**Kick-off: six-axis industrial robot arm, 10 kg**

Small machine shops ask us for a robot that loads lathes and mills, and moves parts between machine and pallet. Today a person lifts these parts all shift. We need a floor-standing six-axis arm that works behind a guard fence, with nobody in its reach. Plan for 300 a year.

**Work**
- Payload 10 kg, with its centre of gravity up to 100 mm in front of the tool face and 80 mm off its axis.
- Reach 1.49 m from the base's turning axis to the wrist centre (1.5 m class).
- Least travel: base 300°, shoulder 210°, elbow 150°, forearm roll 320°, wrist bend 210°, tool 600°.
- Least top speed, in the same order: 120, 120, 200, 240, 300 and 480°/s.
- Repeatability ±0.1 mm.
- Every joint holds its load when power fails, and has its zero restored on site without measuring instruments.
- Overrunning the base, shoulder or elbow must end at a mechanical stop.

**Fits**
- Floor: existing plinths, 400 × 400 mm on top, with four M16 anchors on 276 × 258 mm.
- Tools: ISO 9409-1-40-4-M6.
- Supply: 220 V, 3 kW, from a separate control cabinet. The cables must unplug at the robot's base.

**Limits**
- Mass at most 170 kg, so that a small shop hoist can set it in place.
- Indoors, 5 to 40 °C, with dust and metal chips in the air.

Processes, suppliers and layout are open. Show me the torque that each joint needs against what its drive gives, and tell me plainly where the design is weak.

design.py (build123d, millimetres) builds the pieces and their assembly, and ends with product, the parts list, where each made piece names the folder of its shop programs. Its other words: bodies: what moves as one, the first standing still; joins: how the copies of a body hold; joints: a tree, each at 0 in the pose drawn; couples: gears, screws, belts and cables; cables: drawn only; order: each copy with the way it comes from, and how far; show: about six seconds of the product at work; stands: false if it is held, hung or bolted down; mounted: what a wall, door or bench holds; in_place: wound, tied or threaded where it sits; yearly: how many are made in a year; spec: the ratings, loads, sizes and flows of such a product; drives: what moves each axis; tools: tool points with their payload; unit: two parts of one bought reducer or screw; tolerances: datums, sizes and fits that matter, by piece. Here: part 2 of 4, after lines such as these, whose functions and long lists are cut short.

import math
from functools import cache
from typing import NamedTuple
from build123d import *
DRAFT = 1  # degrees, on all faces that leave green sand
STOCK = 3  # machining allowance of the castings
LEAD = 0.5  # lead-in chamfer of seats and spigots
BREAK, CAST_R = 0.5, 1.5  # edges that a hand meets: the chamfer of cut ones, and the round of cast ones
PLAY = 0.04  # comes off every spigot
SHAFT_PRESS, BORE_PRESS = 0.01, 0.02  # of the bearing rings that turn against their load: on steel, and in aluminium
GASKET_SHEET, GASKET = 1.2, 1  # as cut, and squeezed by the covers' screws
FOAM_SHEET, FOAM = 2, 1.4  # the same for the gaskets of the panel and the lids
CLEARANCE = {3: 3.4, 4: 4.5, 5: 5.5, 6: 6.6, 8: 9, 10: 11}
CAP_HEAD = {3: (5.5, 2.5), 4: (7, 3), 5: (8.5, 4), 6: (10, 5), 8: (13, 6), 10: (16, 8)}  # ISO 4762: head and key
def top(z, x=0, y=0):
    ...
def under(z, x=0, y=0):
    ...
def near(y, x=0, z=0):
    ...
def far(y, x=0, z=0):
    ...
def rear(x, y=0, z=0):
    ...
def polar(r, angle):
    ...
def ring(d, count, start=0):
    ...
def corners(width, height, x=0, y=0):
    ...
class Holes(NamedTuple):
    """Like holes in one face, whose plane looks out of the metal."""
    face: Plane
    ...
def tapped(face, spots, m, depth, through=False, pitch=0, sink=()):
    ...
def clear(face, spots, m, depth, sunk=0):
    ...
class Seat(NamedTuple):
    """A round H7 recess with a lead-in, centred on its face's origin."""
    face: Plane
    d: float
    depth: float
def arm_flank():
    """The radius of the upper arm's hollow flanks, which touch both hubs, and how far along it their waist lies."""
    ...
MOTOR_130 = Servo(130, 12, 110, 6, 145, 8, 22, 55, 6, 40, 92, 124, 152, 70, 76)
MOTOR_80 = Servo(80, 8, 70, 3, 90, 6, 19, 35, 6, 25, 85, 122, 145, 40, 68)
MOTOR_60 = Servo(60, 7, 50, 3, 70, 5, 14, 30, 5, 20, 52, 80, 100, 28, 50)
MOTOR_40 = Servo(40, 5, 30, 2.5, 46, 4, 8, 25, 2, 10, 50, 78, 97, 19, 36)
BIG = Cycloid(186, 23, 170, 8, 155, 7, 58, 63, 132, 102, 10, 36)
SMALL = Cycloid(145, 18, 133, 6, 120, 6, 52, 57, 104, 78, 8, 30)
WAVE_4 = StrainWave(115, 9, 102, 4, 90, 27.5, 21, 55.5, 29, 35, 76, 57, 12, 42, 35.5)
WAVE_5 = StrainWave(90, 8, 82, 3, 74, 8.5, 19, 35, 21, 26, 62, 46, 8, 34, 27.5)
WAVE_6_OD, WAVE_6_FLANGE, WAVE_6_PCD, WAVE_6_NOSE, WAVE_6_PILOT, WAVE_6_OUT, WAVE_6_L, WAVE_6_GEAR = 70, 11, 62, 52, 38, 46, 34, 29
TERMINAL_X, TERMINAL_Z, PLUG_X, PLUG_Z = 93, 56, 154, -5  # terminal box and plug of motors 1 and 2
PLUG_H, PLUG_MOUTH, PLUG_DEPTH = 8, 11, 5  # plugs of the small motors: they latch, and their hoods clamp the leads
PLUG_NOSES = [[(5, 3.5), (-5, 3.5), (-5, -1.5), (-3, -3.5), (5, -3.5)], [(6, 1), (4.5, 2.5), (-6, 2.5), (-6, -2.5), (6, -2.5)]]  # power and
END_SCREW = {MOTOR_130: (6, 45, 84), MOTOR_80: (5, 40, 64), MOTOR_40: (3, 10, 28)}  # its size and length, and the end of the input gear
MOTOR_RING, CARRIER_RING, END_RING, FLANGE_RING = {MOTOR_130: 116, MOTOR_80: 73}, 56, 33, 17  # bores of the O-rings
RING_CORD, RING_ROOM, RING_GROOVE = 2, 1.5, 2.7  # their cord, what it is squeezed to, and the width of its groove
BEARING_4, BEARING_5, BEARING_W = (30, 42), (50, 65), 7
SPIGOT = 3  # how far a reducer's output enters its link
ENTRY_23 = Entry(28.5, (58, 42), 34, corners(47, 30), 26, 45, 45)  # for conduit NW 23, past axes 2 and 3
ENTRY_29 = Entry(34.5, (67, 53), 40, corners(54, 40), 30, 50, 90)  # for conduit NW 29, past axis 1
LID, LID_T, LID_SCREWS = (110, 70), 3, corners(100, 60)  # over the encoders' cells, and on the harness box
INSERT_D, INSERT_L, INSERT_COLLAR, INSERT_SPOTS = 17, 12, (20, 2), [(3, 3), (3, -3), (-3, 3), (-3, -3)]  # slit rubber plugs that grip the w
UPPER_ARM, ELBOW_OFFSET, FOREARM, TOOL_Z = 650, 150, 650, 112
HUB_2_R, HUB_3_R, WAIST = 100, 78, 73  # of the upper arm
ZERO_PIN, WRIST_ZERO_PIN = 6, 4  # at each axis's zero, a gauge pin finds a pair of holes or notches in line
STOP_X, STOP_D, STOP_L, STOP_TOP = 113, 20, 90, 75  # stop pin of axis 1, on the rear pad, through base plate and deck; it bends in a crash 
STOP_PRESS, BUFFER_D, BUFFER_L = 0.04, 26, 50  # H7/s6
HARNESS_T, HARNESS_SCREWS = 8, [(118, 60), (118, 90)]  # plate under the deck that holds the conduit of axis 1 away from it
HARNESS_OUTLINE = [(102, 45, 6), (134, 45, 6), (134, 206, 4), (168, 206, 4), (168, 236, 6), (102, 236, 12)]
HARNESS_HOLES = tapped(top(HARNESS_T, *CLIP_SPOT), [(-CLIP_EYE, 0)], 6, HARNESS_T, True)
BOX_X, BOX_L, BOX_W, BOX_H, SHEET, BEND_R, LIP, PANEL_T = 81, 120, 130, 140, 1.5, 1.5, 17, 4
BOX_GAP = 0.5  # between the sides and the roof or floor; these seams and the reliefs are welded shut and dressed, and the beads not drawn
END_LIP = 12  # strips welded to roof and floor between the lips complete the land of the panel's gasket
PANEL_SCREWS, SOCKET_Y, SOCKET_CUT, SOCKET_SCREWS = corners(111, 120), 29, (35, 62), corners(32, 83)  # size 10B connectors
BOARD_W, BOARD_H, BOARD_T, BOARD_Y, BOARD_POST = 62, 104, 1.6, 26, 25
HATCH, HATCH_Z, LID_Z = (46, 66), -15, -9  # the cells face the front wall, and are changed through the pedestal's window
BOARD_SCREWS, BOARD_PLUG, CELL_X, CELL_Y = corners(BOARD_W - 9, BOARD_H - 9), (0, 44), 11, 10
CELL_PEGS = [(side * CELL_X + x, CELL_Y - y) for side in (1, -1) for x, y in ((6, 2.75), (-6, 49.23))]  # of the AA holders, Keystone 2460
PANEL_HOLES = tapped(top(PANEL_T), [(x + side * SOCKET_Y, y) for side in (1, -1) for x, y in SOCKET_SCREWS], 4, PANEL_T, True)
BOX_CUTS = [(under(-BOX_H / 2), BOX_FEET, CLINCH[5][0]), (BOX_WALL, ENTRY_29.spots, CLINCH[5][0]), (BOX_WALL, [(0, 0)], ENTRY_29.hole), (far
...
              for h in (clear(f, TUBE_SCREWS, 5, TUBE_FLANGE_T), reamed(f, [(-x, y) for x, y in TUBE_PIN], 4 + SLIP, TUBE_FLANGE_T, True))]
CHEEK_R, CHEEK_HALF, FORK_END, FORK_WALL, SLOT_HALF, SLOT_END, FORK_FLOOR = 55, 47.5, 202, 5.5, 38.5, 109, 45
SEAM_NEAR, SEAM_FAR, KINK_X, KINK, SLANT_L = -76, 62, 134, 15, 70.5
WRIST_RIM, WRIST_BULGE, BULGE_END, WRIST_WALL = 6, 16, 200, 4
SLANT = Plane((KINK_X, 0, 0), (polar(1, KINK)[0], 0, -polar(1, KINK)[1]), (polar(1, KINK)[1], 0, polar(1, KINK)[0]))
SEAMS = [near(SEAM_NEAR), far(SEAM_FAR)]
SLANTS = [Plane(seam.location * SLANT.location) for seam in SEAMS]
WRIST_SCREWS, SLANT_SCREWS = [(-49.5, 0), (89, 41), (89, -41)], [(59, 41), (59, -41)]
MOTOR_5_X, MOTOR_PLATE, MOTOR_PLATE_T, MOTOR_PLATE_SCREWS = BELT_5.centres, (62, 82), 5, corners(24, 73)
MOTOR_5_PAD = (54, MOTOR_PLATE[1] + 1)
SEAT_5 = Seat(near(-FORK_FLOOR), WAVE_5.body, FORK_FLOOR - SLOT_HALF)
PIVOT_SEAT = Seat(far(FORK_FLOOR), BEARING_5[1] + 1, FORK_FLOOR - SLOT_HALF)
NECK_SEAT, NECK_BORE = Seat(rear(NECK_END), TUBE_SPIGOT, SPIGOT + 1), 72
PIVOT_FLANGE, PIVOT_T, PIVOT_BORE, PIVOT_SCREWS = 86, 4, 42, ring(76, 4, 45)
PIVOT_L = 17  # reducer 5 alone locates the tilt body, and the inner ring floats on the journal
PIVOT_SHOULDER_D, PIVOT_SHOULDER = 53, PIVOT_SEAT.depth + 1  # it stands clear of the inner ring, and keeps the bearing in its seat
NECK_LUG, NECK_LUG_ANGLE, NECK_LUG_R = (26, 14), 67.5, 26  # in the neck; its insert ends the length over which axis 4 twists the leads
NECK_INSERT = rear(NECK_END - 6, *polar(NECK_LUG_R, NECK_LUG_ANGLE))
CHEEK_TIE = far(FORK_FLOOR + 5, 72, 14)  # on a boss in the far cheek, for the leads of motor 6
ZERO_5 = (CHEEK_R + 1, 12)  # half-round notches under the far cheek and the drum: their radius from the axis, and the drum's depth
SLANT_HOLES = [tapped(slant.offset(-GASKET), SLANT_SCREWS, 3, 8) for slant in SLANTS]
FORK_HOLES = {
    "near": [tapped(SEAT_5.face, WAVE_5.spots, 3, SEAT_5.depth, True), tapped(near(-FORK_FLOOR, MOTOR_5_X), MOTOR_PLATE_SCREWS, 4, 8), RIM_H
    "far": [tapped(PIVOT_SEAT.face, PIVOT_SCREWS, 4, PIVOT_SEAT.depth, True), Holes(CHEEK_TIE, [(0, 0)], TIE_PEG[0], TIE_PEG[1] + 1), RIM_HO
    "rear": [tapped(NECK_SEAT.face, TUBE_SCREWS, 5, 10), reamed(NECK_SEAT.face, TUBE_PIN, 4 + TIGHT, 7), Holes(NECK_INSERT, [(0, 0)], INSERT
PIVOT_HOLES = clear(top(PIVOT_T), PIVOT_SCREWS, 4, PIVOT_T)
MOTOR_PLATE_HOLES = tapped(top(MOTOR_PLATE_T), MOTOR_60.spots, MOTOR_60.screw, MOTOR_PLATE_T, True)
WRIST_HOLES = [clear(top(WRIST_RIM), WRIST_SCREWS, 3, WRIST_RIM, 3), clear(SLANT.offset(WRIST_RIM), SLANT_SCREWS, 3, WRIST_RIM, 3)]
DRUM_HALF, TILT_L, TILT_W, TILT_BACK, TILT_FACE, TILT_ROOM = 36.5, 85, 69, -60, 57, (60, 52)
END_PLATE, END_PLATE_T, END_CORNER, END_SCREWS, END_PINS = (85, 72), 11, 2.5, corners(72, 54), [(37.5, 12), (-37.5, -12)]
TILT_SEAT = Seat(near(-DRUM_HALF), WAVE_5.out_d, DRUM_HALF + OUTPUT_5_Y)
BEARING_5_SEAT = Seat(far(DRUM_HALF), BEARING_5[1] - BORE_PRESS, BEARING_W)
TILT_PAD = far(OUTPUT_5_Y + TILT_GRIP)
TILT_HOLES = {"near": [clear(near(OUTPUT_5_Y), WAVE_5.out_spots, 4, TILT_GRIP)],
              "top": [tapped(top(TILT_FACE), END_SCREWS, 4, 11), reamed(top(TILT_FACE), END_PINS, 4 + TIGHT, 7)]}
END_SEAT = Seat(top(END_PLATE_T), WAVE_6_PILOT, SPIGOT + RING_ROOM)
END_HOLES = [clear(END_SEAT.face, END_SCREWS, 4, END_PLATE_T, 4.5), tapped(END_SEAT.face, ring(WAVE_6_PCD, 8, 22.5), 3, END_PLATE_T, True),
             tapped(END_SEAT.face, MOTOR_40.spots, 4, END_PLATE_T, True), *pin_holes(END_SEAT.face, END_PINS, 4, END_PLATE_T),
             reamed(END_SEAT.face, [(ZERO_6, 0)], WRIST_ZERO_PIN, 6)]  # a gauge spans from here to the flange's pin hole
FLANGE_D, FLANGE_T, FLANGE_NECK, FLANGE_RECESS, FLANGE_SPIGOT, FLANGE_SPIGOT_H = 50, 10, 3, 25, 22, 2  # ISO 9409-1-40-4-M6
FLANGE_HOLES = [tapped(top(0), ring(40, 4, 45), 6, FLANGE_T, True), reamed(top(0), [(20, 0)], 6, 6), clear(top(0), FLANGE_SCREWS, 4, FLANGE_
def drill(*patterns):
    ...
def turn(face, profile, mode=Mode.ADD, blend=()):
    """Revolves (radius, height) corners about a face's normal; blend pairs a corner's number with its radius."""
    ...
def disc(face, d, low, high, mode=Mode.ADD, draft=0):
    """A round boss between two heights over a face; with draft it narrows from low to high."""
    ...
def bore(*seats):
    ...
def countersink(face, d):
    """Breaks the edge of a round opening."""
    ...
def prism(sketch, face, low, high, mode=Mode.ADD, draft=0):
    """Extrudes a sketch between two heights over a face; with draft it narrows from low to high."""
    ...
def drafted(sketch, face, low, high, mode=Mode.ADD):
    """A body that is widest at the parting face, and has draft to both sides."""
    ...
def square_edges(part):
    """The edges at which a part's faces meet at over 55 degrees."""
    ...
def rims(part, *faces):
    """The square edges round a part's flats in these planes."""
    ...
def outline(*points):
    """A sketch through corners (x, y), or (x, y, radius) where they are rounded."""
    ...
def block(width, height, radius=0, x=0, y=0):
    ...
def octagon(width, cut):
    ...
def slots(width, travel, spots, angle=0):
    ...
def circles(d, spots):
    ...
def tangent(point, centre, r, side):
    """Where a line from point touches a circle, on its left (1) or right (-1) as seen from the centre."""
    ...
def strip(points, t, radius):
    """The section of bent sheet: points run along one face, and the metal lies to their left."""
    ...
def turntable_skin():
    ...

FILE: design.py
@cache
def turntable_room():
    seat, neck = BIG.body / 2 - STOCK, MOTOR_130.pilot / 2 - STOCK
    with BuildPart() as room:
        turn(Plane.XY, [(0, -STOCK), (seat + 1, -STOCK), (seat, 1 - STOCK), (seat, 22), (neck, 42), (neck, MOTOR_1_Z + STOCK), (0, MOTOR_1_Z + STOCK)], blend=[(3, 10), (4, 6)])
        turn(SEAT_2.face, [(0, STOCK), (seat, STOCK), (seat, -10), (neck, -18), (neck, MOTOR_2_Y - SEAT_2_Y - STOCK), (0, MOTOR_2_Y - SEAT_2_Y - STOCK)], blend=[(2, 4), (3, 6)])
    return room.part


def make_turntable():
    with BuildPart() as table:
        add(turntable_skin())
        add(turntable_room(), mode=Mode.SUBTRACT)
        prism(block(500, 2 * SHELF_NOSE[0] - 4), Plane.XY, -STOCK - 1, 0, Mode.SUBTRACT)
        prism(block(MOTOR_PAD + 2, MOTOR_PAD + 2), MOTOR_1_SEAT.face, 0, STOCK, Mode.SUBTRACT)
        prism(block(30, 60, 0, BIG.od / 2 + 16), top(LEDGE_Z), 0, STOCK, Mode.SUBTRACT)
        prism(block(MOTOR_PAD + 4, MOTOR_PAD + 4), MOTOR_2_SEAT.face, 0, STOCK, Mode.SUBTRACT)
        split(bisect_by=near(SIDE_PAD_Y), keep=Keep.BOTTOM)
        disc(SEAT_2.face, BIG.od + 3, 0, 40, Mode.SUBTRACT)
        split(bisect_by=JUNCTION, keep=Keep.BOTTOM)
        chamfer(rims(table.part, MOTOR_2_SEAT.face, near(SIDE_PAD_Y), JUNCTION), BREAK)
        chamfer(rims(table.part, SEAT_1.face, SEAT_2.face).filter_by(lambda e: e.length > 1 and not e.is_interior), BREAK)
        bore(SEAT_1, SEAT_2, MOTOR_1_SEAT, MOTOR_2_SEAT)
        drill(*[holes for side in TABLE_HOLES.values() for holes in side])
    return table.part


def arm_outline(inset=0):
    """Both hubs, and the two hollow arcs that touch them and form the waist."""
    flank, z2 = arm_flank()
    centre = Vector(flank + WAIST, z2)
    a = centre.normalized() * (HUB_2_R - inset)
    b = Vector(0, UPPER_ARM) + (centre - Vector(0, UPPER_ARM)).normalized() * (HUB_3_R - inset)
    with BuildSketch() as sketch:
        with BuildLine():
            ThreePointArc((-a.X, a.Y), (0, inset - HUB_2_R), a)
            ThreePointArc(a, (WAIST - inset, z2), b)
            ThreePointArc(b, (0, UPPER_ARM + HUB_3_R - inset), (-b.X, b.Y))
            ThreePointArc((-b.X, b.Y), (inset - WAIST, z2), (-a.X, a.Y))
        make_face()
    return sketch.sketch


def arm_beam(inset, near_y, far_y, bevel, far_bevel):
    parting, side = ARM_NEAR + ARM_BEVEL, far_y - far_bevel - ARM_NEAR - ARM_BEVEL
    with BuildPart() as beam:
        prism(arm_outline(inset), near(0), -near_y - bevel, -near_y, draft=45)
        prism(arm_outline(inset), near(0), -near_y - bevel, -parting - side, draft=DRAFT)
        prism(arm_outline(inset + (parting + side - near_y - bevel) * math.tan(math.radians(DRAFT))), near(0), -parting - side, -far_y, draft=45)
    return beam.part


@cache
def upper_arm_skin():
    parting, crown = ARM_NEAR + ARM_BEVEL, ARM_HUB_FAR + STOCK
    with BuildPart() as ends:  # the arm deepens toward both hubs
        prism(arm_outline(1.2), near(0), -140, HUB_BEVEL - crown, draft=DRAFT)
        prism(arm_outline(1.2 + (crown - HUB_BEVEL - 140) * math.tan(math.radians(DRAFT))), near(0), HUB_BEVEL - crown, -crown, draft=45)
        prism(outline((crown + 1, 12), (139, 142), (139, 520), (crown + 1, UPPER_ARM - 14)), rear(0), -120, 120, Mode.SUBTRACT)
        fillet(square_edges(ends.part).filter_by(lambda e: e.bounding_box().size.Y > 10), CAST_R)
    with BuildPart() as skirt:  # over the reducer's screws
        disc(near(parting), 2 * HUB_2_R - 0.6, 0, ARM_BEVEL, draft=DRAFT)
        fillet(rims(skirt.part, near(ARM_NEAR)), CAST_R)
    with BuildPart() as lugs:
        drafted(block(24, LUG_W, 3, LUG_X + 12, LUG_Z), near(parting), parting - LUG_Y[1], parting - LUG_Y[0])
        for z, r, angle in ZERO_LUGS:
            drafted(slots(ZERO_LUG_W, 30, [polar(r - 15, angle)], angle), near(parting, 0, z), parting - ZERO_LUG_Y[1], parting - ZERO_LUG_Y[0])
        fillet(square_edges(lugs.part), CAST_R)
    with BuildPart() as arm:
        add(arm_beam(0, ARM_NEAR, ARM_FAR, ARM_BEVEL, ARM_BEVEL))
        add([ends.part, skirt.part, lugs.part])
        pocket = ARM_SEAT_2.face.origin.Y - ARM_NEAR
        turn(near(ARM_NEAR), [(0, 0), (BIG.od / 2 + 1.5, 0), (BIG.od / 2 + 1, -7), (BIG.body / 2 + 4, -7), (BIG.body / 2 + 3, -pocket), (0, -pocket)], Mode.SUBTRACT, [(3, 2), (4, 2)])
        for floor, d in WELLS:
            turn(floor, [(0, STOCK), (d / 2, STOCK), (d / 2 + 80 * math.tan(math.radians(WELL_DRAFT)), STOCK + 80), (0, STOCK + 80)], Mode.SUBTRACT, [(1, 3)])
        fillet(square_edges(arm.part).filter_by(lambda e: not e.is_interior), CAST_R)
        for entry in ARM_ENTRIES:
            prism(block(*[side + 6 for side in ENTRY_23.pad], 8), entry, -4, STOCK, draft=10)
    return arm.part


@cache
def upper_arm_room():
    with BuildPart() as room:
        add(arm_beam(ARM_WALL, ARM_NEAR + ARM_WALL, ARM_FAR - ARM_WALL, ARM_BEVEL - 3, ARM_BEVEL - 3))
        for z, d in ((0, 2 * HUB_2_R + 2), (UPPER_ARM, 2 * HUB_3_R - 12)):  # walls round the wells
            disc(far(0, 0, z), d, 0, 200, Mode.SUBTRACT)
        for entry in ARM_ENTRIES:
            disc(entry, ENTRY_23.hole, -20, STOCK, Mode.ADD)
        disc(ARM_EARTH, 20, -ARM_WALL, 0, Mode.SUBTRACT, 15)
    return room.part


def make_upper_arm():
    boss = PORT_BOSS / 2
    with BuildPart() as arm:
        add(upper_arm_skin())
        add(upper_arm_room(), mode=Mode.SUBTRACT)
        split(bisect_by=far(ARM_HUB_FAR), keep=Keep.BOTTOM)
        for entry in ARM_ENTRIES:
            prism(block(80, 80), entry, 0, STOCK, Mode.SUBTRACT)
        chamfer(rims(arm.part, ARM_ENTRIES[0]), BREAK)
        for face, d in WELL_MOUTHS:
            countersink(face, d)
        for floor, d in WELLS:
            disc(floor, d - WELL_RUN_OUT, 0, 2 * STOCK, Mode.SUBTRACT)
        bore(ARM_SEAT_2, ARM_SEAT_3)
        for floor in (WELL_2_FLOOR, WELL_3_FLOOR):
            turn(floor, [(0, -OUT_GRIP - SPIGOT), (boss, -OUT_GRIP - SPIGOT), (boss, STOCK - BREAK), (boss - BREAK, STOCK), (0, STOCK)])
        drill(*[holes for side in ARM_HOLES.values() for holes in side])
    return arm.part


def elbow_section(inset=0):
    """The box of the elbow, seen from behind."""
    y, high, low = ELBOW_W / 2 - inset, ELBOW_TOP[1] - inset, ELBOW_LOW[1] + inset
    return outline((y, high, ELBOW_R[0] - inset), (-y, high, ELBOW_R[0] - inset), (-y, low, max(ELBOW_R[1] - inset, 4)), (y, low, max(ELBOW_R[1] - inset, 4)))


def elbow_box(inset):
    half, end = ELBOW_W / 2 - inset, ELBOW_REAR + STOCK
    side = outline((RING_END - 6, ELBOW_LOW[0] + inset - 0.6), (end + 5, ELBOW_LOW[1] + inset - 0.6), (end + 5, ELBOW_TOP[1] - inset + 0.6), (RING_END - 6, ELBOW_TOP[0] - inset + 0.6))
    with BuildPart() as box:
        drafted(side, near(0), -half, half)
        long = [e for e in box.edges() if e.length > 200 and abs(e.center().Y) > 1]
        fillet([e for e in long if e.center().Z > 0], ELBOW_R[0] - inset)
        fillet([e for e in box.edges() if e.length > 200 and abs(e.center().Y) > 1 and e.center().Z < -40], max(ELBOW_R[1] - inset, 4))
        nose = RING_END - 1 + 2 * inset
        turn(rear(0), [(0, nose), (RING_R - 2 - inset, nose), (92 - inset, nose + 30), (100, end), (0, end)], Mode.INTERSECT, [(2, 45)])
    return box.part


def elbow_web(inset, low, high):
    """What joins the box to the barrel of axis 3, with its bevelled front edge."""
    r, centre, brow = BARREL_R + 1 - inset, (0, -ELBOW_OFFSET), (WEB_FRONT - 3 + inset, -48)
    chin = tangent(brow, centre, r, 1)
    with BuildSketch() as profile:
        with Locations(centre):
            Circle(r)
        add(outline(brow, chin, centre, (r, -ELBOW_OFFSET), (r, -48)))
    with BuildPart() as web:
        drafted(profile.sketch, near(0), -high, -low)
        a, b, c = Vector(chin[0], low, chin[1]), Vector(brow[0] + WEB_BEVEL + 2, low, brow[1]), Vector(brow[0], low + WEB_BEVEL + 2, brow[1])
        normal = (c - a).cross(b - a).normalized()
        split(bisect_by=Plane(a, z_dir=normal * (1 if normal.Y > 0 else -1)))
        if not inset:
            fillet(square_edges(web.part).filter_by(lambda e: e.center().Z < brow[1] - 1), CAST_R)
    return web.part


def elbow_buttress(seat, back, root):
    low = seat.origin.Z - 12
    with BuildPart() as buttress:
        prism(block(BUTTRESS_W, root - low, 4, back.origin.X, (root + low) / 2), near(0), 0, -BUTTRESS_Y - STOCK, draft=DRAFT)
        for face in (seat, back):
            split(bisect_by=face, keep=Keep.BOTTOM)
        fillet(square_edges(buttress.part).filter_by(lambda e: e.bounding_box().size.Y > 1), CAST_R)
    return buttress.part


def elbow_brace():
    low, high = -ELBOW_OFFSET, STOPS_3[1].origin.Z + 5
    with BuildPart() as brace:
        prism(block(BRACE_W, high - low, 0, BRACE_X, (high + low) / 2), near(0), ELBOW_WALL - ELBOW_W / 2, -BRACE_Y, draft=DRAFT)
        fillet(rims(brace.part, far(BRACE_Y)).filter_by(Axis.Z), CAST_R)
    return brace.part


@cache
def elbow_skin():
    axis = far(0, 0, -ELBOW_OFFSET)
    with BuildPart() as lugs:
        for (x, z), root in zip(LUGS, LUG_ROOTS):
            side = [(18, 61, 0), (18, root, 0), (LUG_SIZE[0] / 2 + 1, root, 6), (LUG_SIZE[0] / 2, z + STOCK, 0)]
            drafted(outline(*[(x + u, v, r) for u, v, r in side], *[(x - u, v, r) for u, v, r in side[::-1]]), near(0), -LUG_SIZE[1] / 2, LUG_SIZE[1] / 2)
        fillet(rims(lugs.part, near(-LUG_SIZE[1] / 2), far(LUG_SIZE[1] / 2)).filter_by(lambda e: e.center().Z > PAD_Z and e.bounding_box().size.Z > 1), CAST_R)
    with BuildPart() as pad:
        drafted(outline((RING_END, 60), (LUGS[0][0], 60), (LUGS[0][0], PAD_Z), (RING_END, PAD_Z, 2 * CAST_R)), near(0), -PAD_W / 2, PAD_W / 2)
        fillet(rims(pad.part, near(-PAD_W / 2), far(PAD_W / 2)).filter_by(lambda e: e.center().Z > 61 and e.center().X < LUGS[0][0] - 1), CAST_R)
    with BuildPart() as elbow:
        add(elbow_box(0))
        add(elbow_web(0, WEB_NEAR, ELBOW_W / 2 - 2))
        disc(axis, 2 * BARREL_R - 1, 60, BARREL_FAR + STOCK, draft=DRAFT)
        disc(axis, 2 * COVER_RIM_R, WEB_NEAR + 4, COVER_Y - STOCK, draft=DRAFT)
        turn(rear(0), [(0, RING_FRONT - STOCK), (RING_R, RING_FRONT - STOCK), (RING_R, RING_END), (RING_R - 3, RING_END + 3), (RING_R - 3, -104), (0, -104)])
        add([lugs.part, pad.part])
        prism(block(*[side + 3 for side in ENTRY_23.pad], 7), ELBOW_ENTRY, -25, STOCK, draft=DRAFT)
        add([elbow_buttress(*faces) for faces in zip(STOPS_3, EYES, BUTTRESS_ROOTS)])
        add(elbow_brace())
        disc(ELBOW_HOLES["far"][2].face, 16, -32, STOCK, draft=DRAFT)
    return elbow.part


@cache
def elbow_room():
    axis, seat_y = far(0, 0, -ELBOW_OFFSET), SEAT_3.face.origin.Y
    with BuildPart() as room:
        add(elbow_box(ELBOW_WALL))
        add(elbow_web(ELBOW_WALL + 1, WEB_NEAR + ELBOW_WALL, ELBOW_W / 2 - 2 - ELBOW_WALL))
        disc(rear(0), 2 * RING_R + 40, RING_END, SEAT_4.face.origin.X + SEAT_4.depth, Mode.SUBTRACT)  # bulkhead of reducer 4
        disc(axis, 2 * BARREL_R - 3, PARTITION_Y, 100, Mode.SUBTRACT)  # partition of reducer 3
        disc(axis, 112, PARTITION_Y + 1, MOTOR_3_Y - STOCK, Mode.SUBTRACT, 15)
        disc(axis, 2 * BARREL_R - 2, -60, COVER_Y + COVER_RIM_T, Mode.SUBTRACT)  # rim for the cover
        for y, z in REAR_SCREWS:
            prism(block(26, 26, 7, y + math.copysign(6, y), z + math.copysign(6, z)), rear(ELBOW_REAR), -18, STOCK, Mode.SUBTRACT)
        for side in (1, -1):  # ledges for the bearing bridge and the motor carrier
            prism(block(30, 50, 5, side * 59, LEDGES_Z), rear(CARRIER_X), -LEDGE_T, STOCK, Mode.SUBTRACT)
        disc(axis, MOTOR_3_ROOM, COVER_Y - STOCK, COVER_Y + COVER_RIM_T + 1)
        turn(axis, [(0, 0), (MOTOR_80.pilot / 2 - STOCK, 0), (MOTOR_80.pilot / 2 - STOCK, seat_y - 10), (SMALL.body / 2 - STOCK, seat_y - 10), (SMALL.body / 2 - STOCK, seat_y + STOCK),
                    (BARREL_MOUTH / 2, seat_y + STOCK), (BARREL_MOUTH / 2, BARREL_FAR + STOCK), (0, BARREL_FAR + STOCK)])
        turn(MOUTH_4.face, [(0, STOCK), (MOUTH_4.d / 2 - STOCK, STOCK), (MOUTH_4.d / 2 - STOCK, STOCK - MOUTH_4.depth), (SEAT_4.d / 2 - STOCK, STOCK - MOUTH_4.depth), (SEAT_4.d / 2 - STOCK, -55), (0, -55)])
        disc(ELBOW_ENTRY, ENTRY_23.hole, -26, STOCK)
    return room.part


def elbow_rear_chamfer():
    """What a chamfer takes off the rear rim; it stops either side of the buttress."""
    face = rear(ELBOW_REAR)
    with BuildPart() as box:
        add(elbow_box(0))
        for side in (face, near(0)):
            split(bisect_by=side, keep=Keep.BOTTOM)
        chamfer(rims(box.part, face).filter_by(lambda e: e.center().Y > 1), BREAK)
        mirror(about=near(0))
    with BuildPart() as waste:
        prism(block(2 * ELBOW_W, 2 * ELBOW_W), face, -2 * BREAK, BREAK)
        prism(block(2 * ELBOW_W, 2 * BUTTRESS_ROOTS[1] + 6, 0, ELBOW_W), face, -2 * BREAK, BREAK, Mode.SUBTRACT)
        add(box.part, mode=Mode.SUBTRACT)
    return waste.part


def make_elbow_housing():
    with BuildPart() as elbow:
        add(elbow_skin())
        add(elbow_room(), mode=Mode.SUBTRACT)
        for face in (MOUTH_4.face, rear(ELBOW_REAR), far(BUTTRESS_Y)):
            split(bisect_by=face, keep=Keep.BOTTOM)
        disc(BARREL_FACE, 2 * BARREL_R + 24, 0, STOCK + 1, Mode.SUBTRACT)
        for x, z in LUGS:
            prism(block(30, 90), top(z, x), 0, STOCK + 1, Mode.SUBTRACT)
        prism(block(80, 80), ELBOW_ENTRY, 0, STOCK, Mode.SUBTRACT)
        turn(COVER_FACE, [(0, 0), (COVER_RIM_R - BREAK, 0), (COVER_RIM_R + BREAK, -2 * BREAK), (COVER_RIM_R + BREAK, STOCK), (0, STOCK)], Mode.SUBTRACT)
        chamfer(rims(elbow.part, MOUTH_4.face, far(BUTTRESS_Y), BARREL_FACE, ELBOW_ENTRY, *[top(z) for _, z in LUGS]), BREAK)
        add(elbow_rear_chamfer(), mode=Mode.SUBTRACT)
        countersink(BARREL_FACE, BARREL_MOUTH)
        disc(MOTOR_3_SEAT.face, 116, 0, STOCK, Mode.SUBTRACT)
        disc(SEAT_3.face, SMALL.od + 3, 0, STOCK + 1, Mode.SUBTRACT)
        turn(DRAIN_3, [(0, -DRAIN_L), (DRAIN_D / 2, -DRAIN_L), (0, -DRAIN_L - 0.3 * DRAIN_D)], Mode.SUBTRACT)  # the drill's point
        prism(block(*LEDGES, 10, 0, LEDGES_Z), rear(CARRIER_X), 0, STOCK + 1, Mode.SUBTRACT)
        bore(MOUTH_4, SEAT_4, SEAT_3, MOTOR_3_SEAT)
        drill(*[holes for side in ELBOW_HOLES.values() for holes in side])
    return elbow.part


@cache
def motor_cover_room():
    inner, roof = COVER_R - COVER_WALL, COVER_H - COVER_WALL
    with BuildPart() as room:
        turn(Plane.XY, [(0, -STOCK), (inner + 0.5, -STOCK), (inner - 1, roof - COVER_BEVEL + 2), (inner - COVER_BEVEL + 1, roof), (0, roof)], blend=[(2, 5), (3, 5)])
        for angle in (0, 90, 180, 270):  # ribs for the screws
            prism(block(30, NOTCH_W + 7, 8, COVER_R - 2), Plane.XY.rotated((0, 0, angle)), -STOCK, COVER_H, Mode.SUBTRACT)
    return room.part


@cache
def motor_cover_casting():
    with BuildPart() as cover:
        turn(Plane.XY, [(0, -STOCK), (COVER_R + 0.7, -STOCK), (COVER_R - 0.6, COVER_H - COVER_BEVEL), (COVER_R - COVER_BEVEL - 0.6, COVER_H), (0, COVER_H)], blend=[(2, 4), (3, 3)])
        add(motor_cover_room(), mode=Mode.SUBTRACT)
    return cover.part


def make_motor_cover():
    with BuildPart() as cover:
        add(motor_cover_casting())
        split(bisect_by=Plane.XY)
        with BuildSketch(COVER_HOLES.face):
            with PolarLocations(math.hypot(*COVER_SCREWS[0]) + 10, 4):
                SlotCenterToCenter(20, NOTCH_W)
        extrude(amount=COVER_H, mode=Mode.SUBTRACT)
        drill(COVER_HOLES)
    return cover.part


@cache
def rear_cover_room():
    with BuildPart() as room:
        turn(Plane.XY, [(0, -STOCK), (DOME_R - 3, -STOCK), (DOME_R - 5, REAR_T + 13), (DOME_TOP_R - 2.5, DOME_H - 5), (0, DOME_H - 5)], blend=[(2, 9), (3, 7)])
    return room.part


@cache
def rear_cover_casting():
    with BuildPart() as cover:
        prism(elbow_section(), Plane.XY, -STOCK, REAR_T, draft=DRAFT)
        chamfer(rims(cover.part, top(REAR_T)), 2)
        turn(Plane.XY, [(0, 1), (DOME_R + 2, 1), (DOME_R, REAR_T + 15), (DOME_TOP_R, DOME_H), (0, DOME_H)], blend=[(2, 14), (3, 12)])
        add(rear_cover_room(), mode=Mode.SUBTRACT)
    return cover.part


def make_rear_cover():
    with BuildPart() as cover:
        add(rear_cover_casting())
        split(bisect_by=Plane.XY)
        chamfer(rims(cover.part, under(0)), BREAK)
        drill(REAR_HOLES)
    return cover.part


def make_forearm_tube():
    r, spigot, collar, root = TUBE_D / 2, (TUBE_SPIGOT - TUBE_PLAY) / 2, TUBE_COLLAR[0] / 2, TUBE_FLANGE_T + TUBE_COLLAR[1]
    low, high = ([(TUBE_BORE / 2, -SPIGOT), (spigot - LEAD, -SPIGOT), (spigot, LEAD - SPIGOT), (spigot, 0), (d / 2 - BREAK, 0), (d / 2, BREAK),
                  (d / 2, TUBE_FLANGE_T - BREAK), (d / 2 - BREAK, TUBE_FLANGE_T), (collar, TUBE_FLANGE_T), (collar, root), (r, root + STOCK)] for d in (TUBE_FLANGE, NECK_D))
    with BuildPart() as tube:
        turn(Plane.XY, low + [(x, TUBE_L - z) for x, z in high[::-1]])
        drill(*TUBE_HOLES)
    return tube.part


def cheek_outline(inset=0, end=FORK_END + 12, round_r=CHEEK_R, half=CHEEK_HALF):
    """A round head on a straight shank: the side of the fork, and its cover."""
    with BuildSketch() as sketch:
        Circle(round_r - inset)
        Rectangle(end, 2 * (half - inset), align=(Align.MIN, Align.CENTER))
        fillet([v for v in sketch.vertices() if 5 < v.X < round_r], 30 + inset)
    return sketch.sketch


def cut_to_seams(lift):
    """Takes off what lies beyond the covers' kinked seats, up to the neck."""
    for seam, slant in zip(SEAMS, SLANTS):
        prism(block(400, 200, 0, 50), seam, lift, 40, Mode.SUBTRACT)
        prism(block(SLANT_L + 40, 200, 0, SLANT_L / 2 - 20 - max(lift, 0)), slant, lift, 40, Mode.SUBTRACT)


@cache
def fork_skin():
    with BuildPart() as fork:
        drafted(cheek_outline(-1, FORK_END), near(0), -SEAM_FAR - STOCK, STOCK - SEAM_NEAR)
        turn(rear(0), [(0, SLOT_END + 3), (CHEEK_HALF - 2, SLOT_END + 3), (NECK_D / 2, FORK_END - 8), (NECK_D / 2, NECK_END + STOCK), (0, NECK_END + STOCK)], blend=[(2, 60)])
        cut_to_seams(STOCK - GASKET)
    return fork.part


@cache
def fork_slot():
    with BuildPart() as slot:
        prism(block(SLOT_END + 70, 2 * SLOT_HALF, 10, SLOT_END / 2 - 35), Plane.XY, -70, 70)
    return slot.part

@cache
def fork_room():
    inside, root = cheek_outline(FORK_WALL, FORK_END - FORK_WALL - 2), SLOT_END + FORK_WALL
    with BuildPart() as room:
        prism(inside, near(0), FORK_FLOOR - 1, 90)
        prism(inside, near(0), 1 - FORK_FLOOR, -90)
        prism(block(FORK_END - FORK_WALL - 2 - root, 2 * (CHEEK_HALF - FORK_WALL), 4, (FORK_END - FORK_WALL - 2 + root) / 2), near(0), -FORK_FLOOR, FORK_FLOOR - 12)
        for face, d in ((SEAT_5.face, WAVE_5.od), (PIVOT_SEAT.face, PIVOT_FLANGE)):
            disc(face, d + 1, -2, STOCK - 1, Mode.SUBTRACT, 10)
        prism(block(44, 100, 0, MOTOR_5_X), near(-FORK_FLOOR), -2, STOCK - 1, Mode.SUBTRACT)  # seat of the motor plate
        prism(block(75, MOTOR_60.frame + 3, 3, root + 37.6), near(0), 20, 60)
        for seam, slant in zip(SEAMS, SLANTS):  # bosses for the covers' screws
            for x, z in WRIST_SCREWS[1:]:
                prism(block(10, 16, 4, x, math.copysign(CHEEK_HALF - 3.5, z)), seam, -45, 30, Mode.SUBTRACT)
            prism(block(14, 10, 4, -CHEEK_R + 2), seam, -45, 30, Mode.SUBTRACT)
            for x, z in SLANT_SCREWS:
                prism(block(24, 16, 4, x + 6, math.copysign(CHEEK_HALF - 3.5, z)), slant, -14, 60, Mode.SUBTRACT)
        disc(rear(0), NECK_BORE, FORK_END - 20, NECK_END + STOCK)
        prism(slots(*NECK_LUG, [polar(NECK_LUG[1] / 2, NECK_LUG_ANGLE)], NECK_LUG_ANGLE), NECK_INSERT, -INSERT_L, 0, Mode.SUBTRACT)
        disc(CHEEK_TIE, 16, -7, 0, Mode.SUBTRACT, 10)
        disc(SEAT_5.face, SEAT_5.d - 2 * STOCK, -SEAT_5.depth, STOCK)
        disc(PIVOT_SEAT.face, PIVOT_SEAT.d - 2 * STOCK, -PIVOT_SEAT.depth, STOCK)
    return room.part


def make_wrist_fork():
    with BuildPart() as fork:
        add(fork_skin())
        add([fork_room(), fork_slot()], mode=Mode.SUBTRACT)
        split(bisect_by=NECK_SEAT.face, keep=Keep.BOTTOM)
        cut_to_seams(-GASKET)
        for face, d in ((SEAT_5.face, WAVE_5.od), (PIVOT_SEAT.face, PIVOT_FLANGE)):
            disc(face, d + 1, 0, STOCK, Mode.SUBTRACT)
        prism(block(*MOTOR_5_PAD, 4, MOTOR_5_X), near(-FORK_FLOOR), 0, STOCK, Mode.SUBTRACT)
        bore(SEAT_5, PIVOT_SEAT, NECK_SEAT)
        disc(far(0, 0, -ZERO_5[0]), ZERO_PIN, SLOT_HALF, SEAM_FAR, Mode.SUBTRACT)
        drill(*[holes for side in FORK_HOLES.values() for holes in side], *SLANT_HOLES)
    return fork.part


def below_seam(lift):
    """What lies under a wrist cover's kinked seat, raised by lift: a sketch in x and z."""
    x = KINK_X + lift * math.tan(math.radians(KINK / 2))
    return outline((-80, lift), (x, lift), (x + 100, lift - 100 * math.tan(math.radians(KINK))), (x + 100, -60), (-80, -60))


@cache
def wrist_cover_skin():
    tail = WRIST_RIM / polar(1, KINK)[0] - (BULGE_END - KINK_X) * math.tan(math.radians(KINK))
    with BuildPart() as rim:
        prism(cheek_outline(0, FORK_END - 1.5), Plane.XY, -24, WRIST_RIM + 1, draft=DRAFT)
        prism(below_seam(WRIST_RIM), near(0), -70, 70, Mode.INTERSECT)
    with BuildPart() as bulge:
        prism(cheek_outline(0, BULGE_END + 20, 45.5, 37), Plane.XY, -24, WRIST_RIM, draft=DRAFT)
        prism(cheek_outline(0.52, BULGE_END + 19.48, 45.5, 37), Plane.XY, WRIST_RIM, WRIST_BULGE, draft=20)
        fillet(bulge.faces().sort_by(Axis.Z)[-1].edges(), 5)
        prism(outline((-80, 30), (-80, -30), (BULGE_END - 1, -30), (BULGE_END - 1, tail + 0.5), (KINK_X + 2, WRIST_BULGE), (KINK_X - 30, 30)), near(0), -70, 70, Mode.INTERSECT)
    with BuildPart() as cover:
        add([rim.part, bulge.part])
        prism(below_seam(1 - STOCK), near(0), -70, 70, Mode.SUBTRACT)
    return cover.part


@cache
def wrist_cover_room():
    with BuildPart() as room:
        prism(cheek_outline(WRIST_WALL, BULGE_END - 14, 45.5, 37), Plane.XY, -30, WRIST_BULGE - WRIST_WALL, draft=DRAFT)
        chamfer(room.faces().sort_by(Axis.Z)[-1].edges(), 2.5)
        prism(outline((KINK_X + 1, WRIST_BULGE - WRIST_WALL), (BULGE_END, -14.5), (BULGE_END, 30), (KINK_X + 1, 30)), near(0), -70, 70, Mode.SUBTRACT)
    return room.part


def make_wrist_cover():
    with BuildPart() as cover:
        add(wrist_cover_skin())
        add(wrist_cover_room(), mode=Mode.SUBTRACT)
        prism(below_seam(0), near(0), -70, 70, Mode.SUBTRACT)
        drill(*WRIST_HOLES)
    return cover.part


@cache
def tilt_body_skin():
    with BuildPart() as body:
        half, end = TILT_L / 2 + 0.3, TILT_FACE + STOCK
        drafted(outline((half, end), (-half, end), (-half, TILT_BACK, 8), (half, TILT_BACK, 8)), near(0), -TILT_W / 2, TILT_W / 2)
        fillet([e for e in body.edges() if abs(e.center().Y) > TILT_W / 2 - 0.1 and e.center().Z < TILT_FACE], 3)
        for side in (1, -1):
            disc(near(0), 2 * CHEEK_R + 0.6, 0, side * (DRUM_HALF + STOCK), draft=DRAFT)
    return body.part


@cache
def tilt_body_room():
    with BuildPart() as room:
        prism(block(*TILT_ROOM, 6), Plane.XY, TILT_BACK + 7, TILT_FACE + STOCK)
        fillet(room.faces().sort_by(Axis.Z)[0].edges(), 4)
        disc(near(0), 80, -TILT_ROOM[1] / 2 + 1, TILT_ROOM[1] / 2 - 1)
        disc(TILT_PAD, 57, -2, 2, Mode.SUBTRACT, 10)
        disc(BEARING_5_SEAT.face, BEARING_5[1] - 2 * STOCK, -15, STOCK)
    return room.part


def make_tilt_body():
    with BuildPart() as body:
        add(tilt_body_skin())
        add(tilt_body_room(), mode=Mode.SUBTRACT)
        for face in (top(TILT_FACE), TILT_SEAT.face, BEARING_5_SEAT.face):
            split(bisect_by=face, keep=Keep.BOTTOM)
        disc(TILT_PAD, 58, 0, STOCK, Mode.SUBTRACT)
        bore(TILT_SEAT, BEARING_5_SEAT)
        disc(far(DRUM_HALF, -ZERO_5[0]), ZERO_PIN, -ZERO_5[1], 0, Mode.SUBTRACT)
        drill(*TILT_HOLES["near"], *TILT_HOLES["top"])
    return body.part


# Sheet metal and gaskets

def make_connector_box():
    y, z, bend = BOX_W / 2, BOX_H / 2, SHEET + BEND_R
    with BuildPart() as sides:
        prism(strip([(BOX_L, LIP - y), (BOX_L, -y), (0, -y), (0, y), (BOX_L, y), (BOX_L, y - LIP)][::-1], SHEET, BEND_R), Plane.XY, SHEET + BOX_GAP - z, z - SHEET - BOX_GAP)
        for side in (1, -1):  # corner reliefs
            prism(block(2 * bend + 1, 2 * bend, 0, 0, side * z), near(0), -y, y, Mode.SUBTRACT)
    with BuildPart() as box:
        prism(strip([(BOX_L, z), (0, z), (0, -z), (BOX_L, -z)], SHEET, BEND_R), near(0), -y, y)
        for side in (1, -1):
            prism(block(2 * bend + 1, 2 * bend, 0, 0, side * y), Plane.XY, -z, z, Mode.SUBTRACT)
        add(sides.part)
        prism(block(*HATCH, 6, BOARD_Y, HATCH_Z), rear(0), 0, SHEET, Mode.SUBTRACT)
        drill(*[Holes(face, spots, d, SHEET, through=True) for face, spots, d in BOX_CUTS])
    return box.part


def make_box_rim():
    with BuildPart() as rim:
        with BuildSketch():
            Rectangle(BOX_W - 2 * (LIP + BOX_GAP), END_LIP - SHEET)
        extrude(amount=SHEET)
    return rim.part


def panel_blank():
    with BuildSketch() as blank:
        RectangleRounded(BOX_W + 2, BOX_H - 1, 2)
        with Locations((SOCKET_Y, 0), (-SOCKET_Y, 0)):
            RectangleRounded(*SOCKET_CUT, 2, mode=Mode.SUBTRACT)
        add(circles(CLEARANCE[4], PANEL_SCREWS), mode=Mode.SUBTRACT)
    return blank.sketch


def make_connector_panel():
    with BuildPart() as panel:
        extrude(panel_blank(), PANEL_T)
        drill(PANEL_HOLES)
    return panel.part


def make_panel_gasket():
    with BuildPart() as gasket:
        with BuildSketch():
            RectangleRounded(BOX_W - 1, BOX_H - 1, 2)
            RectangleRounded(BOX_W - 2 * LIP, BOX_H - 2 * END_LIP, 4, mode=Mode.SUBTRACT)
        extrude(amount=FOAM_SHEET)
        drill(clear(top(FOAM_SHEET), PANEL_SCREWS, 4, FOAM_SHEET))
    return gasket.part


def make_box_lid():
    with BuildPart() as lid:
        prism(block(*LID, 4), Plane.XY, 0, LID_T)
        drill(clear(top(LID_T), LID_SCREWS, 4, LID_T))
    return lid.part


def make_lid_gasket():
    with BuildPart() as gasket:
        with BuildSketch():
            RectangleRounded(*LID, 4)
            RectangleRounded(*[side - 2 * JUNCTION_WALL for side in LID], JUNCTION_R, mode=Mode.SUBTRACT)
        extrude(amount=FOAM_SHEET)
        drill(clear(top(FOAM_SHEET), LID_SCREWS, 4, FOAM_SHEET))
    return gasket.part


def make_battery_board():
    with BuildPart() as board:
        prism(block(BOARD_W, BOARD_H), Plane.XY, 0, BOARD_T)
        drill(*[Holes(top(BOARD_T), spots, d, BOARD_T, through=True) for spots, d in ((BOARD_SCREWS, 3.2), (CELL_PEGS, 2.64))])
    return board.part


def make_cable_bracket():
    with BuildPart() as bracket:
        prism(strip(BRACKET, BRACKET_T, BRACKET_T), near(0), -BRACKET_W / 2, BRACKET_W / 2)
        drill(clear(top(LEDGE_Z + BRACKET_T), BRACKET_SCREWS, 5, BRACKET_T))
    return bracket.part


def harness_blank():
    with BuildSketch() as blank:
        add(outline(*HARNESS_OUTLINE))
        add(circles(CLEARANCE[8], HARNESS_SCREWS), mode=Mode.SUBTRACT)
    return blank.sketch


def make_harness_plate():
    with BuildPart() as plate:
        extrude(harness_blank(), HARNESS_T, (0, 0, 1))
        drill(HARNESS_HOLES)
    return plate.part


def make_sleeve_bracket():
    with BuildPart() as bracket:
        prism(strip(STIRRUP, BRACKET_T, BRACKET_T), near(0), -STIRRUP_W / 2, STIRRUP_W / 2)
        drill(clear(top(BRACKET_T), BRIDGE_SCREWS, 6, BRACKET_T), Holes(top(STIRRUP_H + BRACKET_T), [(0, 0)], SLEEVE_D + SLEEVE_PLAY, BRACKET_T, through=True))
    return bracket.part


def carrier_blank():
    with BuildSketch() as blank:
        add(outline(*CARRIER_OUTLINE))
        Circle(BRIDGE_R + BELT_SLIDE + 0.5, mode=Mode.SUBTRACT)
        add([circles(MOTOR_60.pilot + 0.4, [(MOTOR_4_Y, MOTOR_4_Z)]), slots(CLEARANCE[6], 2 * BELT_SLIDE, CARRIER_SCREWS, 90)], mode=Mode.SUBTRACT)
    return blank.sketch


def make_motor_carrier():
    with BuildPart() as carrier:
        extrude(carrier_blank(), CARRIER_T, (0, 0, 1))
        drill(CARRIER_HOLES)
    return carrier.part


def motor_plate_blank():
    with BuildSketch() as blank:
        RectangleRounded(*MOTOR_PLATE, 6)
        Circle(MOTOR_60.pilot / 2 + 0.2, mode=Mode.SUBTRACT)
        add(slots(CLEARANCE[4] + 0.5, 2 * BELT_SLIDE, MOTOR_PLATE_SCREWS), mode=Mode.SUBTRACT)
    return blank.sketch


def make_motor_plate():
    with BuildPart() as plate:
        extrude(motor_plate_blank(), MOTOR_PLATE_T)
        drill(MOTOR_PLATE_HOLES)
    return plate.part


def make_motor_cover_gasket():
    with BuildPart() as gasket:
        with BuildSketch():
            Circle(COVER_R + 0.5)
            Circle(MOTOR_3_ROOM / 2, mode=Mode.SUBTRACT)
        extrude(amount=GASKET_SHEET)
        drill(clear(top(GASKET_SHEET), COVER_SCREWS, 5, GASKET_SHEET))
    return gasket.part


def make_rear_cover_gasket():
    with BuildPart() as gasket:
        prism(elbow_section(0.3), Plane.XY, 0, GASKET_SHEET)
        prism(octagon(118, 24), top(0, 0, 5), 0, GASKET_SHEET, Mode.SUBTRACT)
        drill(clear(top(GASKET_SHEET), REAR_SCREWS, 5, GASKET_SHEET))
    return gasket.part


def make_wrist_gasket():
    x, drop = polar(FORK_END - KINK_X, KINK)
    with BuildPart() as gasket:
        prism(strip([(KINK_X + x, -drop), (KINK_X, 0), (-CHEEK_R, 0)], GASKET_SHEET, 2), near(0), -CHEEK_R, CHEEK_R)
        prism(cheek_outline(0.3), Plane.XY, -30, 1, Mode.INTERSECT)
        prism(cheek_outline(0, KINK_X + polar(BULGE_END - 14 - KINK_X, KINK)[0], 45, 36), Plane.XY, -30, 1, Mode.SUBTRACT)
        drill(clear(Plane.XY, WRIST_SCREWS, 3, GASKET_SHEET), clear(SLANT, SLANT_SCREWS, 3, GASKET_SHEET))
    return gasket.part


# Milled and turned pieces

def make_index_block():
    """The dog of axis 1: its finger meets the stop pin's sleeve just past both ends of the range."""
    with BuildPart() as dog:
        prism(block(DOG_L, DOG_W), Plane.XY, -DOG_H, 0)
        for side in (1, -1):
            prism(block(DOG_L, DOG_W - DOG_FINGER, 0, 0, side * DOG_W / 2), Plane.XY, -DOG_H, -DOG_SHOULDER, Mode.SUBTRACT)
        drill(DOG_HOLES)
    return dog.part


def make_harness_box():
    with BuildPart() as box:
        prism(block(*LID, 4), Plane.XY, 0, JUNCTION_H)
        prism(block(*[side - 2 * JUNCTION_WALL for side in LID], JUNCTION_R), Plane.XY, JUNCTION_FLOOR, JUNCTION_H, Mode.SUBTRACT)
        for face, entry in zip(JUNCTION_ENTRIES, (ENTRY_29, ENTRY_23)):
            bore(Seat(face, entry.hole, JUNCTION_WALL + JUNCTION_R / 2))
        drill(*JUNCTION_HOLES["open"], JUNCTION_HOLES["back"], *JUNCTION_HOLES["entries"])
    return box.part


def bridge_outline():
    with BuildSketch() as sketch:
        Circle(BRIDGE_R)
        add(block(*BRIDGE_EARS))
        fillet([v for v in sketch.vertices() if 15 < abs(v.X) < BRIDGE_R], 8)
    return sketch.sketch


def make_bearing_bridge():
    with BuildPart() as bridge:
        prism(bridge_outline(), Plane.XY, 0, BRIDGE_T)
        bore(BRIDGE_SEAT)
        disc(Plane.XY, BEARING_4[1] - 4, 0, BRIDGE_T, Mode.SUBTRACT)
        drill(*BRIDGE_HOLES, BRIDGE_TIE)
    return bridge.part


def make_stop_pin():
    r = (STOP_D + STOP_PRESS) / 2
    with BuildPart() as pin:
        turn(Plane.XY, [(0, 0), (r - 1, 0), (r, 1), (r, STOP_L - 1), (r - 1, STOP_L), (0, STOP_L)])
    return pin.part


def end_plate_outline():
    with BuildSketch() as sketch:
        Rectangle(*END_PLATE)
        chamfer(sketch.vertices(), END_CORNER)
    return sketch.sketch


def make_end_plate():
    with BuildPart() as plate:
        prism(end_plate_outline(), Plane.XY, 0, END_PLATE_T)
        chamfer(rims(plate.part, under(0), END_SEAT.face), BREAK)
        bore(END_SEAT)
        o_ring_groove(under(0), END_RING)
        disc(Plane.XY, MOTOR_40.pilot, 0, END_PLATE_T, Mode.SUBTRACT)
        drill(*END_HOLES)
    return plate.part


def make_forearm_hub():
    r, rim, seat, out, bush, floor = HUB_D / 2, TUBE_FLANGE / 2, TUBE_SPIGOT / 2, WAVE_4.out_d / 2, (BUSH_D - BUSH_PRESS) / 2, HUB_RECESS - HUB_T
    with BuildPart() as hub:
        turn(Plane.XY, [(bush, -LEAD), (bush + LEAD, 0), (HUB_BOSS / 2, 0), (HUB_BOSS / 2, -SPIGOT - 1), (seat, -SPIGOT - 1), (seat, -LEAD), (seat + LEAD, 0), (rim, 0), (rim, -HUB_LIP), (r, -HUB_LIP),
                        (r, LEAD - HUB_T), (r - LEAD, -HUB_T), (out + LEAD, -HUB_T), (out, LEAD - HUB_T), (out, floor), (bush, floor)])
        drill(*HUB_HOLES, HUB_ZERO)
    return hub.part


def make_cable_sleeve():
    r, seat, inner = SLEEVE_D / 2, SLEEVE_SEAT / 2, SLEEVE_D / 2 - SLEEVE_WALL
    with BuildPart() as sleeve:
        turn(Plane.XY, [(inner + LEAD, 0), (seat - LEAD, 0), (seat, LEAD), (seat, SLEEVE_JOURNAL), (r, SLEEVE_JOURNAL + 1), (r, SLEEVE_L), (inner + LEAD, SLEEVE_L), (inner, SLEEVE_L - LEAD), (inner, LEAD)])
    return sleeve.part


def make_coupling_hub():
    r, seat = SHAFT_FLANGE / 2, WAVE_4.in_d / 2
    with BuildPart() as hub:
        turn(Plane.XY, [(0, 0), (seat, 0), (seat, LEAD - COUPLING_COLLAR), (seat + LEAD, -COUPLING_COLLAR), (r, -COUPLING_COLLAR), (r, COUPLING_T), (0, COUPLING_T)])
        bore(Seat(top(COUPLING_T), SHAFT_NOSE[0], COUPLING_T))
        drill(*COUPLING_HOLES)
    return hub.part


def drive_shaft_steps():
    """Diameters and heights from the rear end to the flange: pulley seat, journal, and the body that is the bearing's shoulder."""
    seat, journal, bearing = BEARING_4[0] - PLAY / 2, BEARING_4[0] + SHAFT_PRESS, SHAFT_SHOULDER + BEARING_W
    return [(seat - 2 * LEAD, SHAFT_L), (seat, SHAFT_L - LEAD), (seat, bearing + 1), (journal, bearing), (journal, SHAFT_SHOULDER), (SHAFT_BODY, SHAFT_SHOULDER), (SHAFT_BODY, SHAFT_FLANGE_T)]


def make_drive_shaft():
    nose, tip = (SHAFT_NOSE[0] - PLAY) / 2, -SHAFT_NOSE[1]
    with BuildPart() as shaft:
        turn(Plane.XY, [(SHAFT_BORE / 2, SHAFT_L), *[(d / 2, z) for d, z in drive_shaft_steps()], (SHAFT_FLANGE / 2, SHAFT_FLANGE_T), (SHAFT_FLANGE / 2, 0),
                        (nose, 0), (nose, tip + LEAD), (nose - LEAD, tip), (SHAFT_BORE / 2, tip)])
        turn(top(SHAFT_CLIP), [(CLIP_GROOVE[0] / 2, 0), (SHAFT_BODY / 2, 0), (SHAFT_BODY / 2, CLIP_GROOVE[1]), (CLIP_GROOVE[0] / 2, CLIP_GROOVE[1])], Mode.SUBTRACT)
        keyway(BEARING_4[0], *KEY_4, SHAFT_KEY_Z)
        prism(slots(*SHAFT_SLOTS), Plane.XY, 0, SHAFT_FLANGE_T, Mode.SUBTRACT)
    return shaft.part


def make_pivot_sleeve():
    pilot, journal = (PIVOT_SEAT.d - PLAY) / 2, (BEARING_5[0] - PLAY / 2) / 2
    with BuildPart() as sleeve:
        turn(Plane.XY, [(PIVOT_BORE / 2 + 2, PIVOT_T), (PIVOT_FLANGE / 2, PIVOT_T), (PIVOT_FLANGE / 2, 0), (pilot, 0), (pilot, LEAD - PIVOT_SEAT.depth), (pilot - LEAD, -PIVOT_SEAT.depth),
                        (PIVOT_SHOULDER_D / 2, -PIVOT_SEAT.depth), (PIVOT_SHOULDER_D / 2, -PIVOT_SHOULDER), (journal, -PIVOT_SHOULDER),
                        (journal, LEAD - PIVOT_L), (journal - LEAD, -PIVOT_L), (PIVOT_BORE / 2 + 1, -PIVOT_L), (PIVOT_BORE / 2, 1 - PIVOT_L), (PIVOT_BORE / 2, PIVOT_T - 2)])
        drill(PIVOT_HOLES)
    return sleeve.part


def make_tool_flange():
    r, neck, spigot, recess, end = (FLANGE_D - PLAY / 2) / 2, WAVE_6_OUT / 2, (FLANGE_SPIGOT - PLAY) / 2, FLANGE_RECESS / 2, FLANGE_T + FLANGE_SPIGOT_H
    with BuildPart() as flange:
        turn(Plane.XY, [(0, -6), (recess, -6), (recess, -LEAD), (recess + LEAD, 0), (r - LEAD, 0), (r, -LEAD), (r, FLANGE_NECK - FLANGE_T), (neck + 1, FLANGE_NECK - FLANGE_T), (neck + 1, -FLANGE_T),
                        (spigot, -FLANGE_T), (spigot, LEAD - end), (spigot - LEAD, -end), (0, -end)])
        drill(*FLANGE_HOLES)
    return flange.part


# Bought units, drawn to their outside sizes

def keyway(shaft, width, length, z):
    with BuildSketch(rear(shaft / 2 - 0.6 * width, 0, z)) as slot:
        SlotOverall(length, width, rotation=90)
    extrude(slot.sketch, width, mode=Mode.SUBTRACT)


def hub_bore(shaft, key, low, high):
    disc(Plane.XY, shaft, low, high, Mode.SUBTRACT)
    prism(block(shaft / 2 + 0.45 * key, key, 0, shaft / 4 + 0.225 * key), Plane.XY, low, high, Mode.SUBTRACT)


def make_key(width, length):
    with BuildPart() as key:
        with BuildSketch(rear(-0.6 * width)):
            SlotOverall(length, width, rotation=90)
        extrude(amount=width)
    return key.part


def key_place(m):
    return Pos(m.shaft / 2, 0, m.shaft_l - 3 - m.key_l / 2)


def screw_heads(face, spots, m):
    """The heads of a unit's own cap screws."""
    head, key = CAP_HEAD[m]
    prism(circles(head, spots), face, -1, m)
    with BuildSketch() as sockets:
        with Locations(spots):
            RegularPolygon(key / 2, 6, major_radius=False)
    prism(sockets.sketch, face, m / 2, m, Mode.SUBTRACT)


def servo_section(m, ribbed=True):
    """The housing: notched at its corners for the screws, and ribbed on the large frame."""
    notch = CAP_HEAD[m.screw][0] + 3
    with BuildSketch() as section:
        add(octagon(m.frame - 4, 19) if m is MOTOR_130 else octagon(m.frame, m.frame / 12))
        with PolarLocations(m.pcd / 2 + 10, 4, 45):
            SlotCenterToCenter(20, notch, mode=Mode.SUBTRACT)
        if m.frame > 100 and ribbed:
            for across in (-33, -27, -21, 21, 27, 33):
                with PolarLocations(m.frame / 2 - 2, 4):
                    with Locations((0, across)):
                        Rectangle(5, 2.4, mode=Mode.SUBTRACT)
    return section.sketch


def make_servo_stator(m):
    with BuildPart() as stator:
        prism(octagon(m.frame, m.frame / 10), Plane.XY, -m.flange, 0)
        turn(Plane.XY, [(0, 0), ((m.pilot - PLAY) / 2, 0), ((m.pilot - PLAY) / 2, m.pilot_h - LEAD), (m.pilot / 2 - LEAD, m.pilot_h), (0, m.pilot_h)])
        prism(servo_section(m), Plane.XY, -m.stator_end, -m.flange)
        if m.frame > 100:  # front shield, and the terminal box with its corner screws
            prism(servo_section(m, False), Plane.XY, -m.flange - 7, -m.flange)
            prism(block(50, 50, 6, 0, -TERMINAL_Z), rear(0), 60, 76)
            prism(block(42, 42, 4, 0, -TERMINAL_Z), rear(0), 76, TERMINAL_X, draft=4)
            prism(circles(10, corners(40, 40, 0, -TERMINAL_Z)), rear(0), 76, TERMINAL_X, Mode.SUBTRACT)
            screw_heads(rear(76, 0, -TERMINAL_Z), corners(40, 40), 4)
        else:
            prism(outline(*PLUG_NOSES[0]), m.sockets[0], -PLUG_DEPTH, 0, Mode.SUBTRACT)
        if m.frame >= 80:
            o_ring_groove(Plane.XY, MOTOR_RING[m])
        disc(Plane.XY, m.shaft + 0.6, -m.flange, m.pilot_h, Mode.SUBTRACT)
        disc(Plane.XY, m.rotor + 1, -m.stator_end, -m.flange, Mode.SUBTRACT)
        drill(clear(Plane.XY, m.spots, m.screw, m.flange))
    return stator.part


def make_servo_brake(m):
    with BuildPart() as brake:
        prism(servo_section(m), Plane.XY, -m.brake_end, -m.stator_end)
        if m.frame > 100:  # end shield with its tie screws, and the encoder's socket
            turn(under(-m.brake_end), [(0, 0), (55, 0), (52, 9), (0, 9)], blend=[(2, 3)])
            screw_heads(under(-m.brake_end), ring(132, 4, 59), 5)
            screw_heads(under(-m.brake_end - 9), ring(90, 4, 45), 3)
            prism(block(24, 20, 3, 0, 14 - m.brake_end), rear(0), 60, 77)
            disc(rear(77, 0, 14 - m.brake_end), 13, 0, 5)
        disc(Plane.XY, m.rotor + 1, -m.stator_end - 14, -m.stator_end, Mode.SUBTRACT)
        disc(Plane.XY, 0.6 * m.shaft + 0.6, -m.length, -m.stator_end, Mode.SUBTRACT)
    return brake.part


def make_servo_encoder(m):
    base = m.brake_end + 9 * (m.frame > 100)
    with BuildPart() as encoder:
        turn(under(0), [(0, base), (m.cap / 2, base), (m.cap / 2, m.length), (0, m.length)], blend=[(2, 2)])
        if m.frame > 100:  # cooling flutes, cable housing and centre mark
            with BuildSketch(under(-base - 4)):
                with PolarLocations(m.cap / 2, 33, 36, 297):
                    Rectangle(3, 2.4)
            extrude(amount=m.length, mode=Mode.SUBTRACT)
            prism(block(26, 26, 8, m.cap / 2 + 1), under(0), base, m.length - 0.5)
            for side in (1, -1):
                prism(circles(8, [(m.cap / 2 + 11, side * 10)]), under(0), m.length - 5, m.length, Mode.SUBTRACT)
                screw_heads(under(5 - m.length), [(m.cap / 2 + 9.5, side * 8.5)], 3)
            disc(under(0), 5, m.length - 0.6, m.length, Mode.SUBTRACT)
        else:
            prism(block(14, 11, 2), m.sockets[1], -PLUG_DEPTH, 0)
            prism(outline(*PLUG_NOSES[1]), m.sockets[1], -PLUG_DEPTH, 0, Mode.SUBTRACT)
        disc(under(0), 0.6 * m.cap + 1, base, m.length - 6, Mode.SUBTRACT)
    return encoder.part


def make_servo_rotor(m):
    """Shaft, magnets, brake disc and code disc."""
    r, neck, core, code = m.shaft / 2 - 0.005, 0.3 * m.shaft, m.rotor / 2, m.length - 9
    with BuildPart() as rotor:
        turn(Plane.XY, [(0, m.shaft_l), (r - LEAD, m.shaft_l), (r, m.shaft_l - LEAD), (r, -m.flange - 8), (core, -m.flange - 8), (core, 5 - m.stator_end), (neck, 5 - m.stator_end),
                        (neck, -m.stator_end - 8), (core, -m.stator_end - 8), (core, -m.stator_end - 13.5), (neck, -m.stator_end - 13.5), (neck, -code), (0.3 * m.cap, -code), (0.3 * m.cap, -code - 2), (0, -code - 2)])
        keyway(m.shaft, m.key, m.key_l, key_place(m).position.Z)
        if m in END_SCREW:
            drill(shaft_thread(m))
    return rotor.part


def shaft_thread(m):
    size, length, gear_end = END_SCREW[m]
    return tapped(top(m.shaft_l), [(0, 0)], size, length - gear_end + m.shaft_l + 2)


def make_servo_plug(nose):
    with BuildPart() as plug:
        prism(block(14, 11, 2), Plane.XY, 0, PLUG_H)
        prism(outline(*nose), Plane.XY, -PLUG_DEPTH, 0)
        disc(rear(0, 0, PLUG_H / 2), 7, 6, PLUG_MOUTH)
    return plug.part


def make_cable_elbow():
    """The angled plug on motors 1 and 2."""
    with BuildPart() as elbow:
        with BuildLine(Plane.XZ) as way:
            FilletPolyline((TERMINAL_X, -TERMINAL_Z), (PLUG_X, -TERMINAL_Z), (PLUG_X, PLUG_Z), radius=22)
        with BuildSketch(rear(TERMINAL_X, 0, -TERMINAL_Z)):
            Circle(12)
        sweep(path=way.line)
        disc(rear(TERMINAL_X, 0, -TERMINAL_Z), 29, 0, 24)
        disc(top(PLUG_Z, PLUG_X), 25, -3, 0)
    return elbow.part


def make_input_gear(m, d):
    """Drawn as a plain hub, without its teeth or cam."""
    size, _, end = END_SCREW[m]
    with BuildPart() as gear:
        turn(Plane.XY, [(0, m.pilot_h + 4), (d / 2, m.pilot_h + 4), (d / 2, end - 1), (d / 2 - 1, end), (0, end)])
        hub_bore(m.shaft, m.key, 0, m.shaft_l)
        drill(clear(top(end), [(0, 0)], size, end))
    return gear.part


def o_ring_groove(face, bore_d):
    inner, outer = ((bore_d + RING_CORD + side * RING_GROOVE) / 2 for side in (-1, 1))
    turn(face, [(inner, 0), (outer, 0), (outer, -RING_ROOM), (inner, -RING_ROOM)], Mode.SUBTRACT)

def case_ports(r):
    """Grease inlets; their way on into the gearing is not drawn."""
    return [tapped(Plane(Vector(*polar(r.od / 2, a), 13), (0, 0, 1), polar(1, a)), [(0, 0)], 10, 11, pitch=1) for a in (135, 157.5)] if r is BIG else []
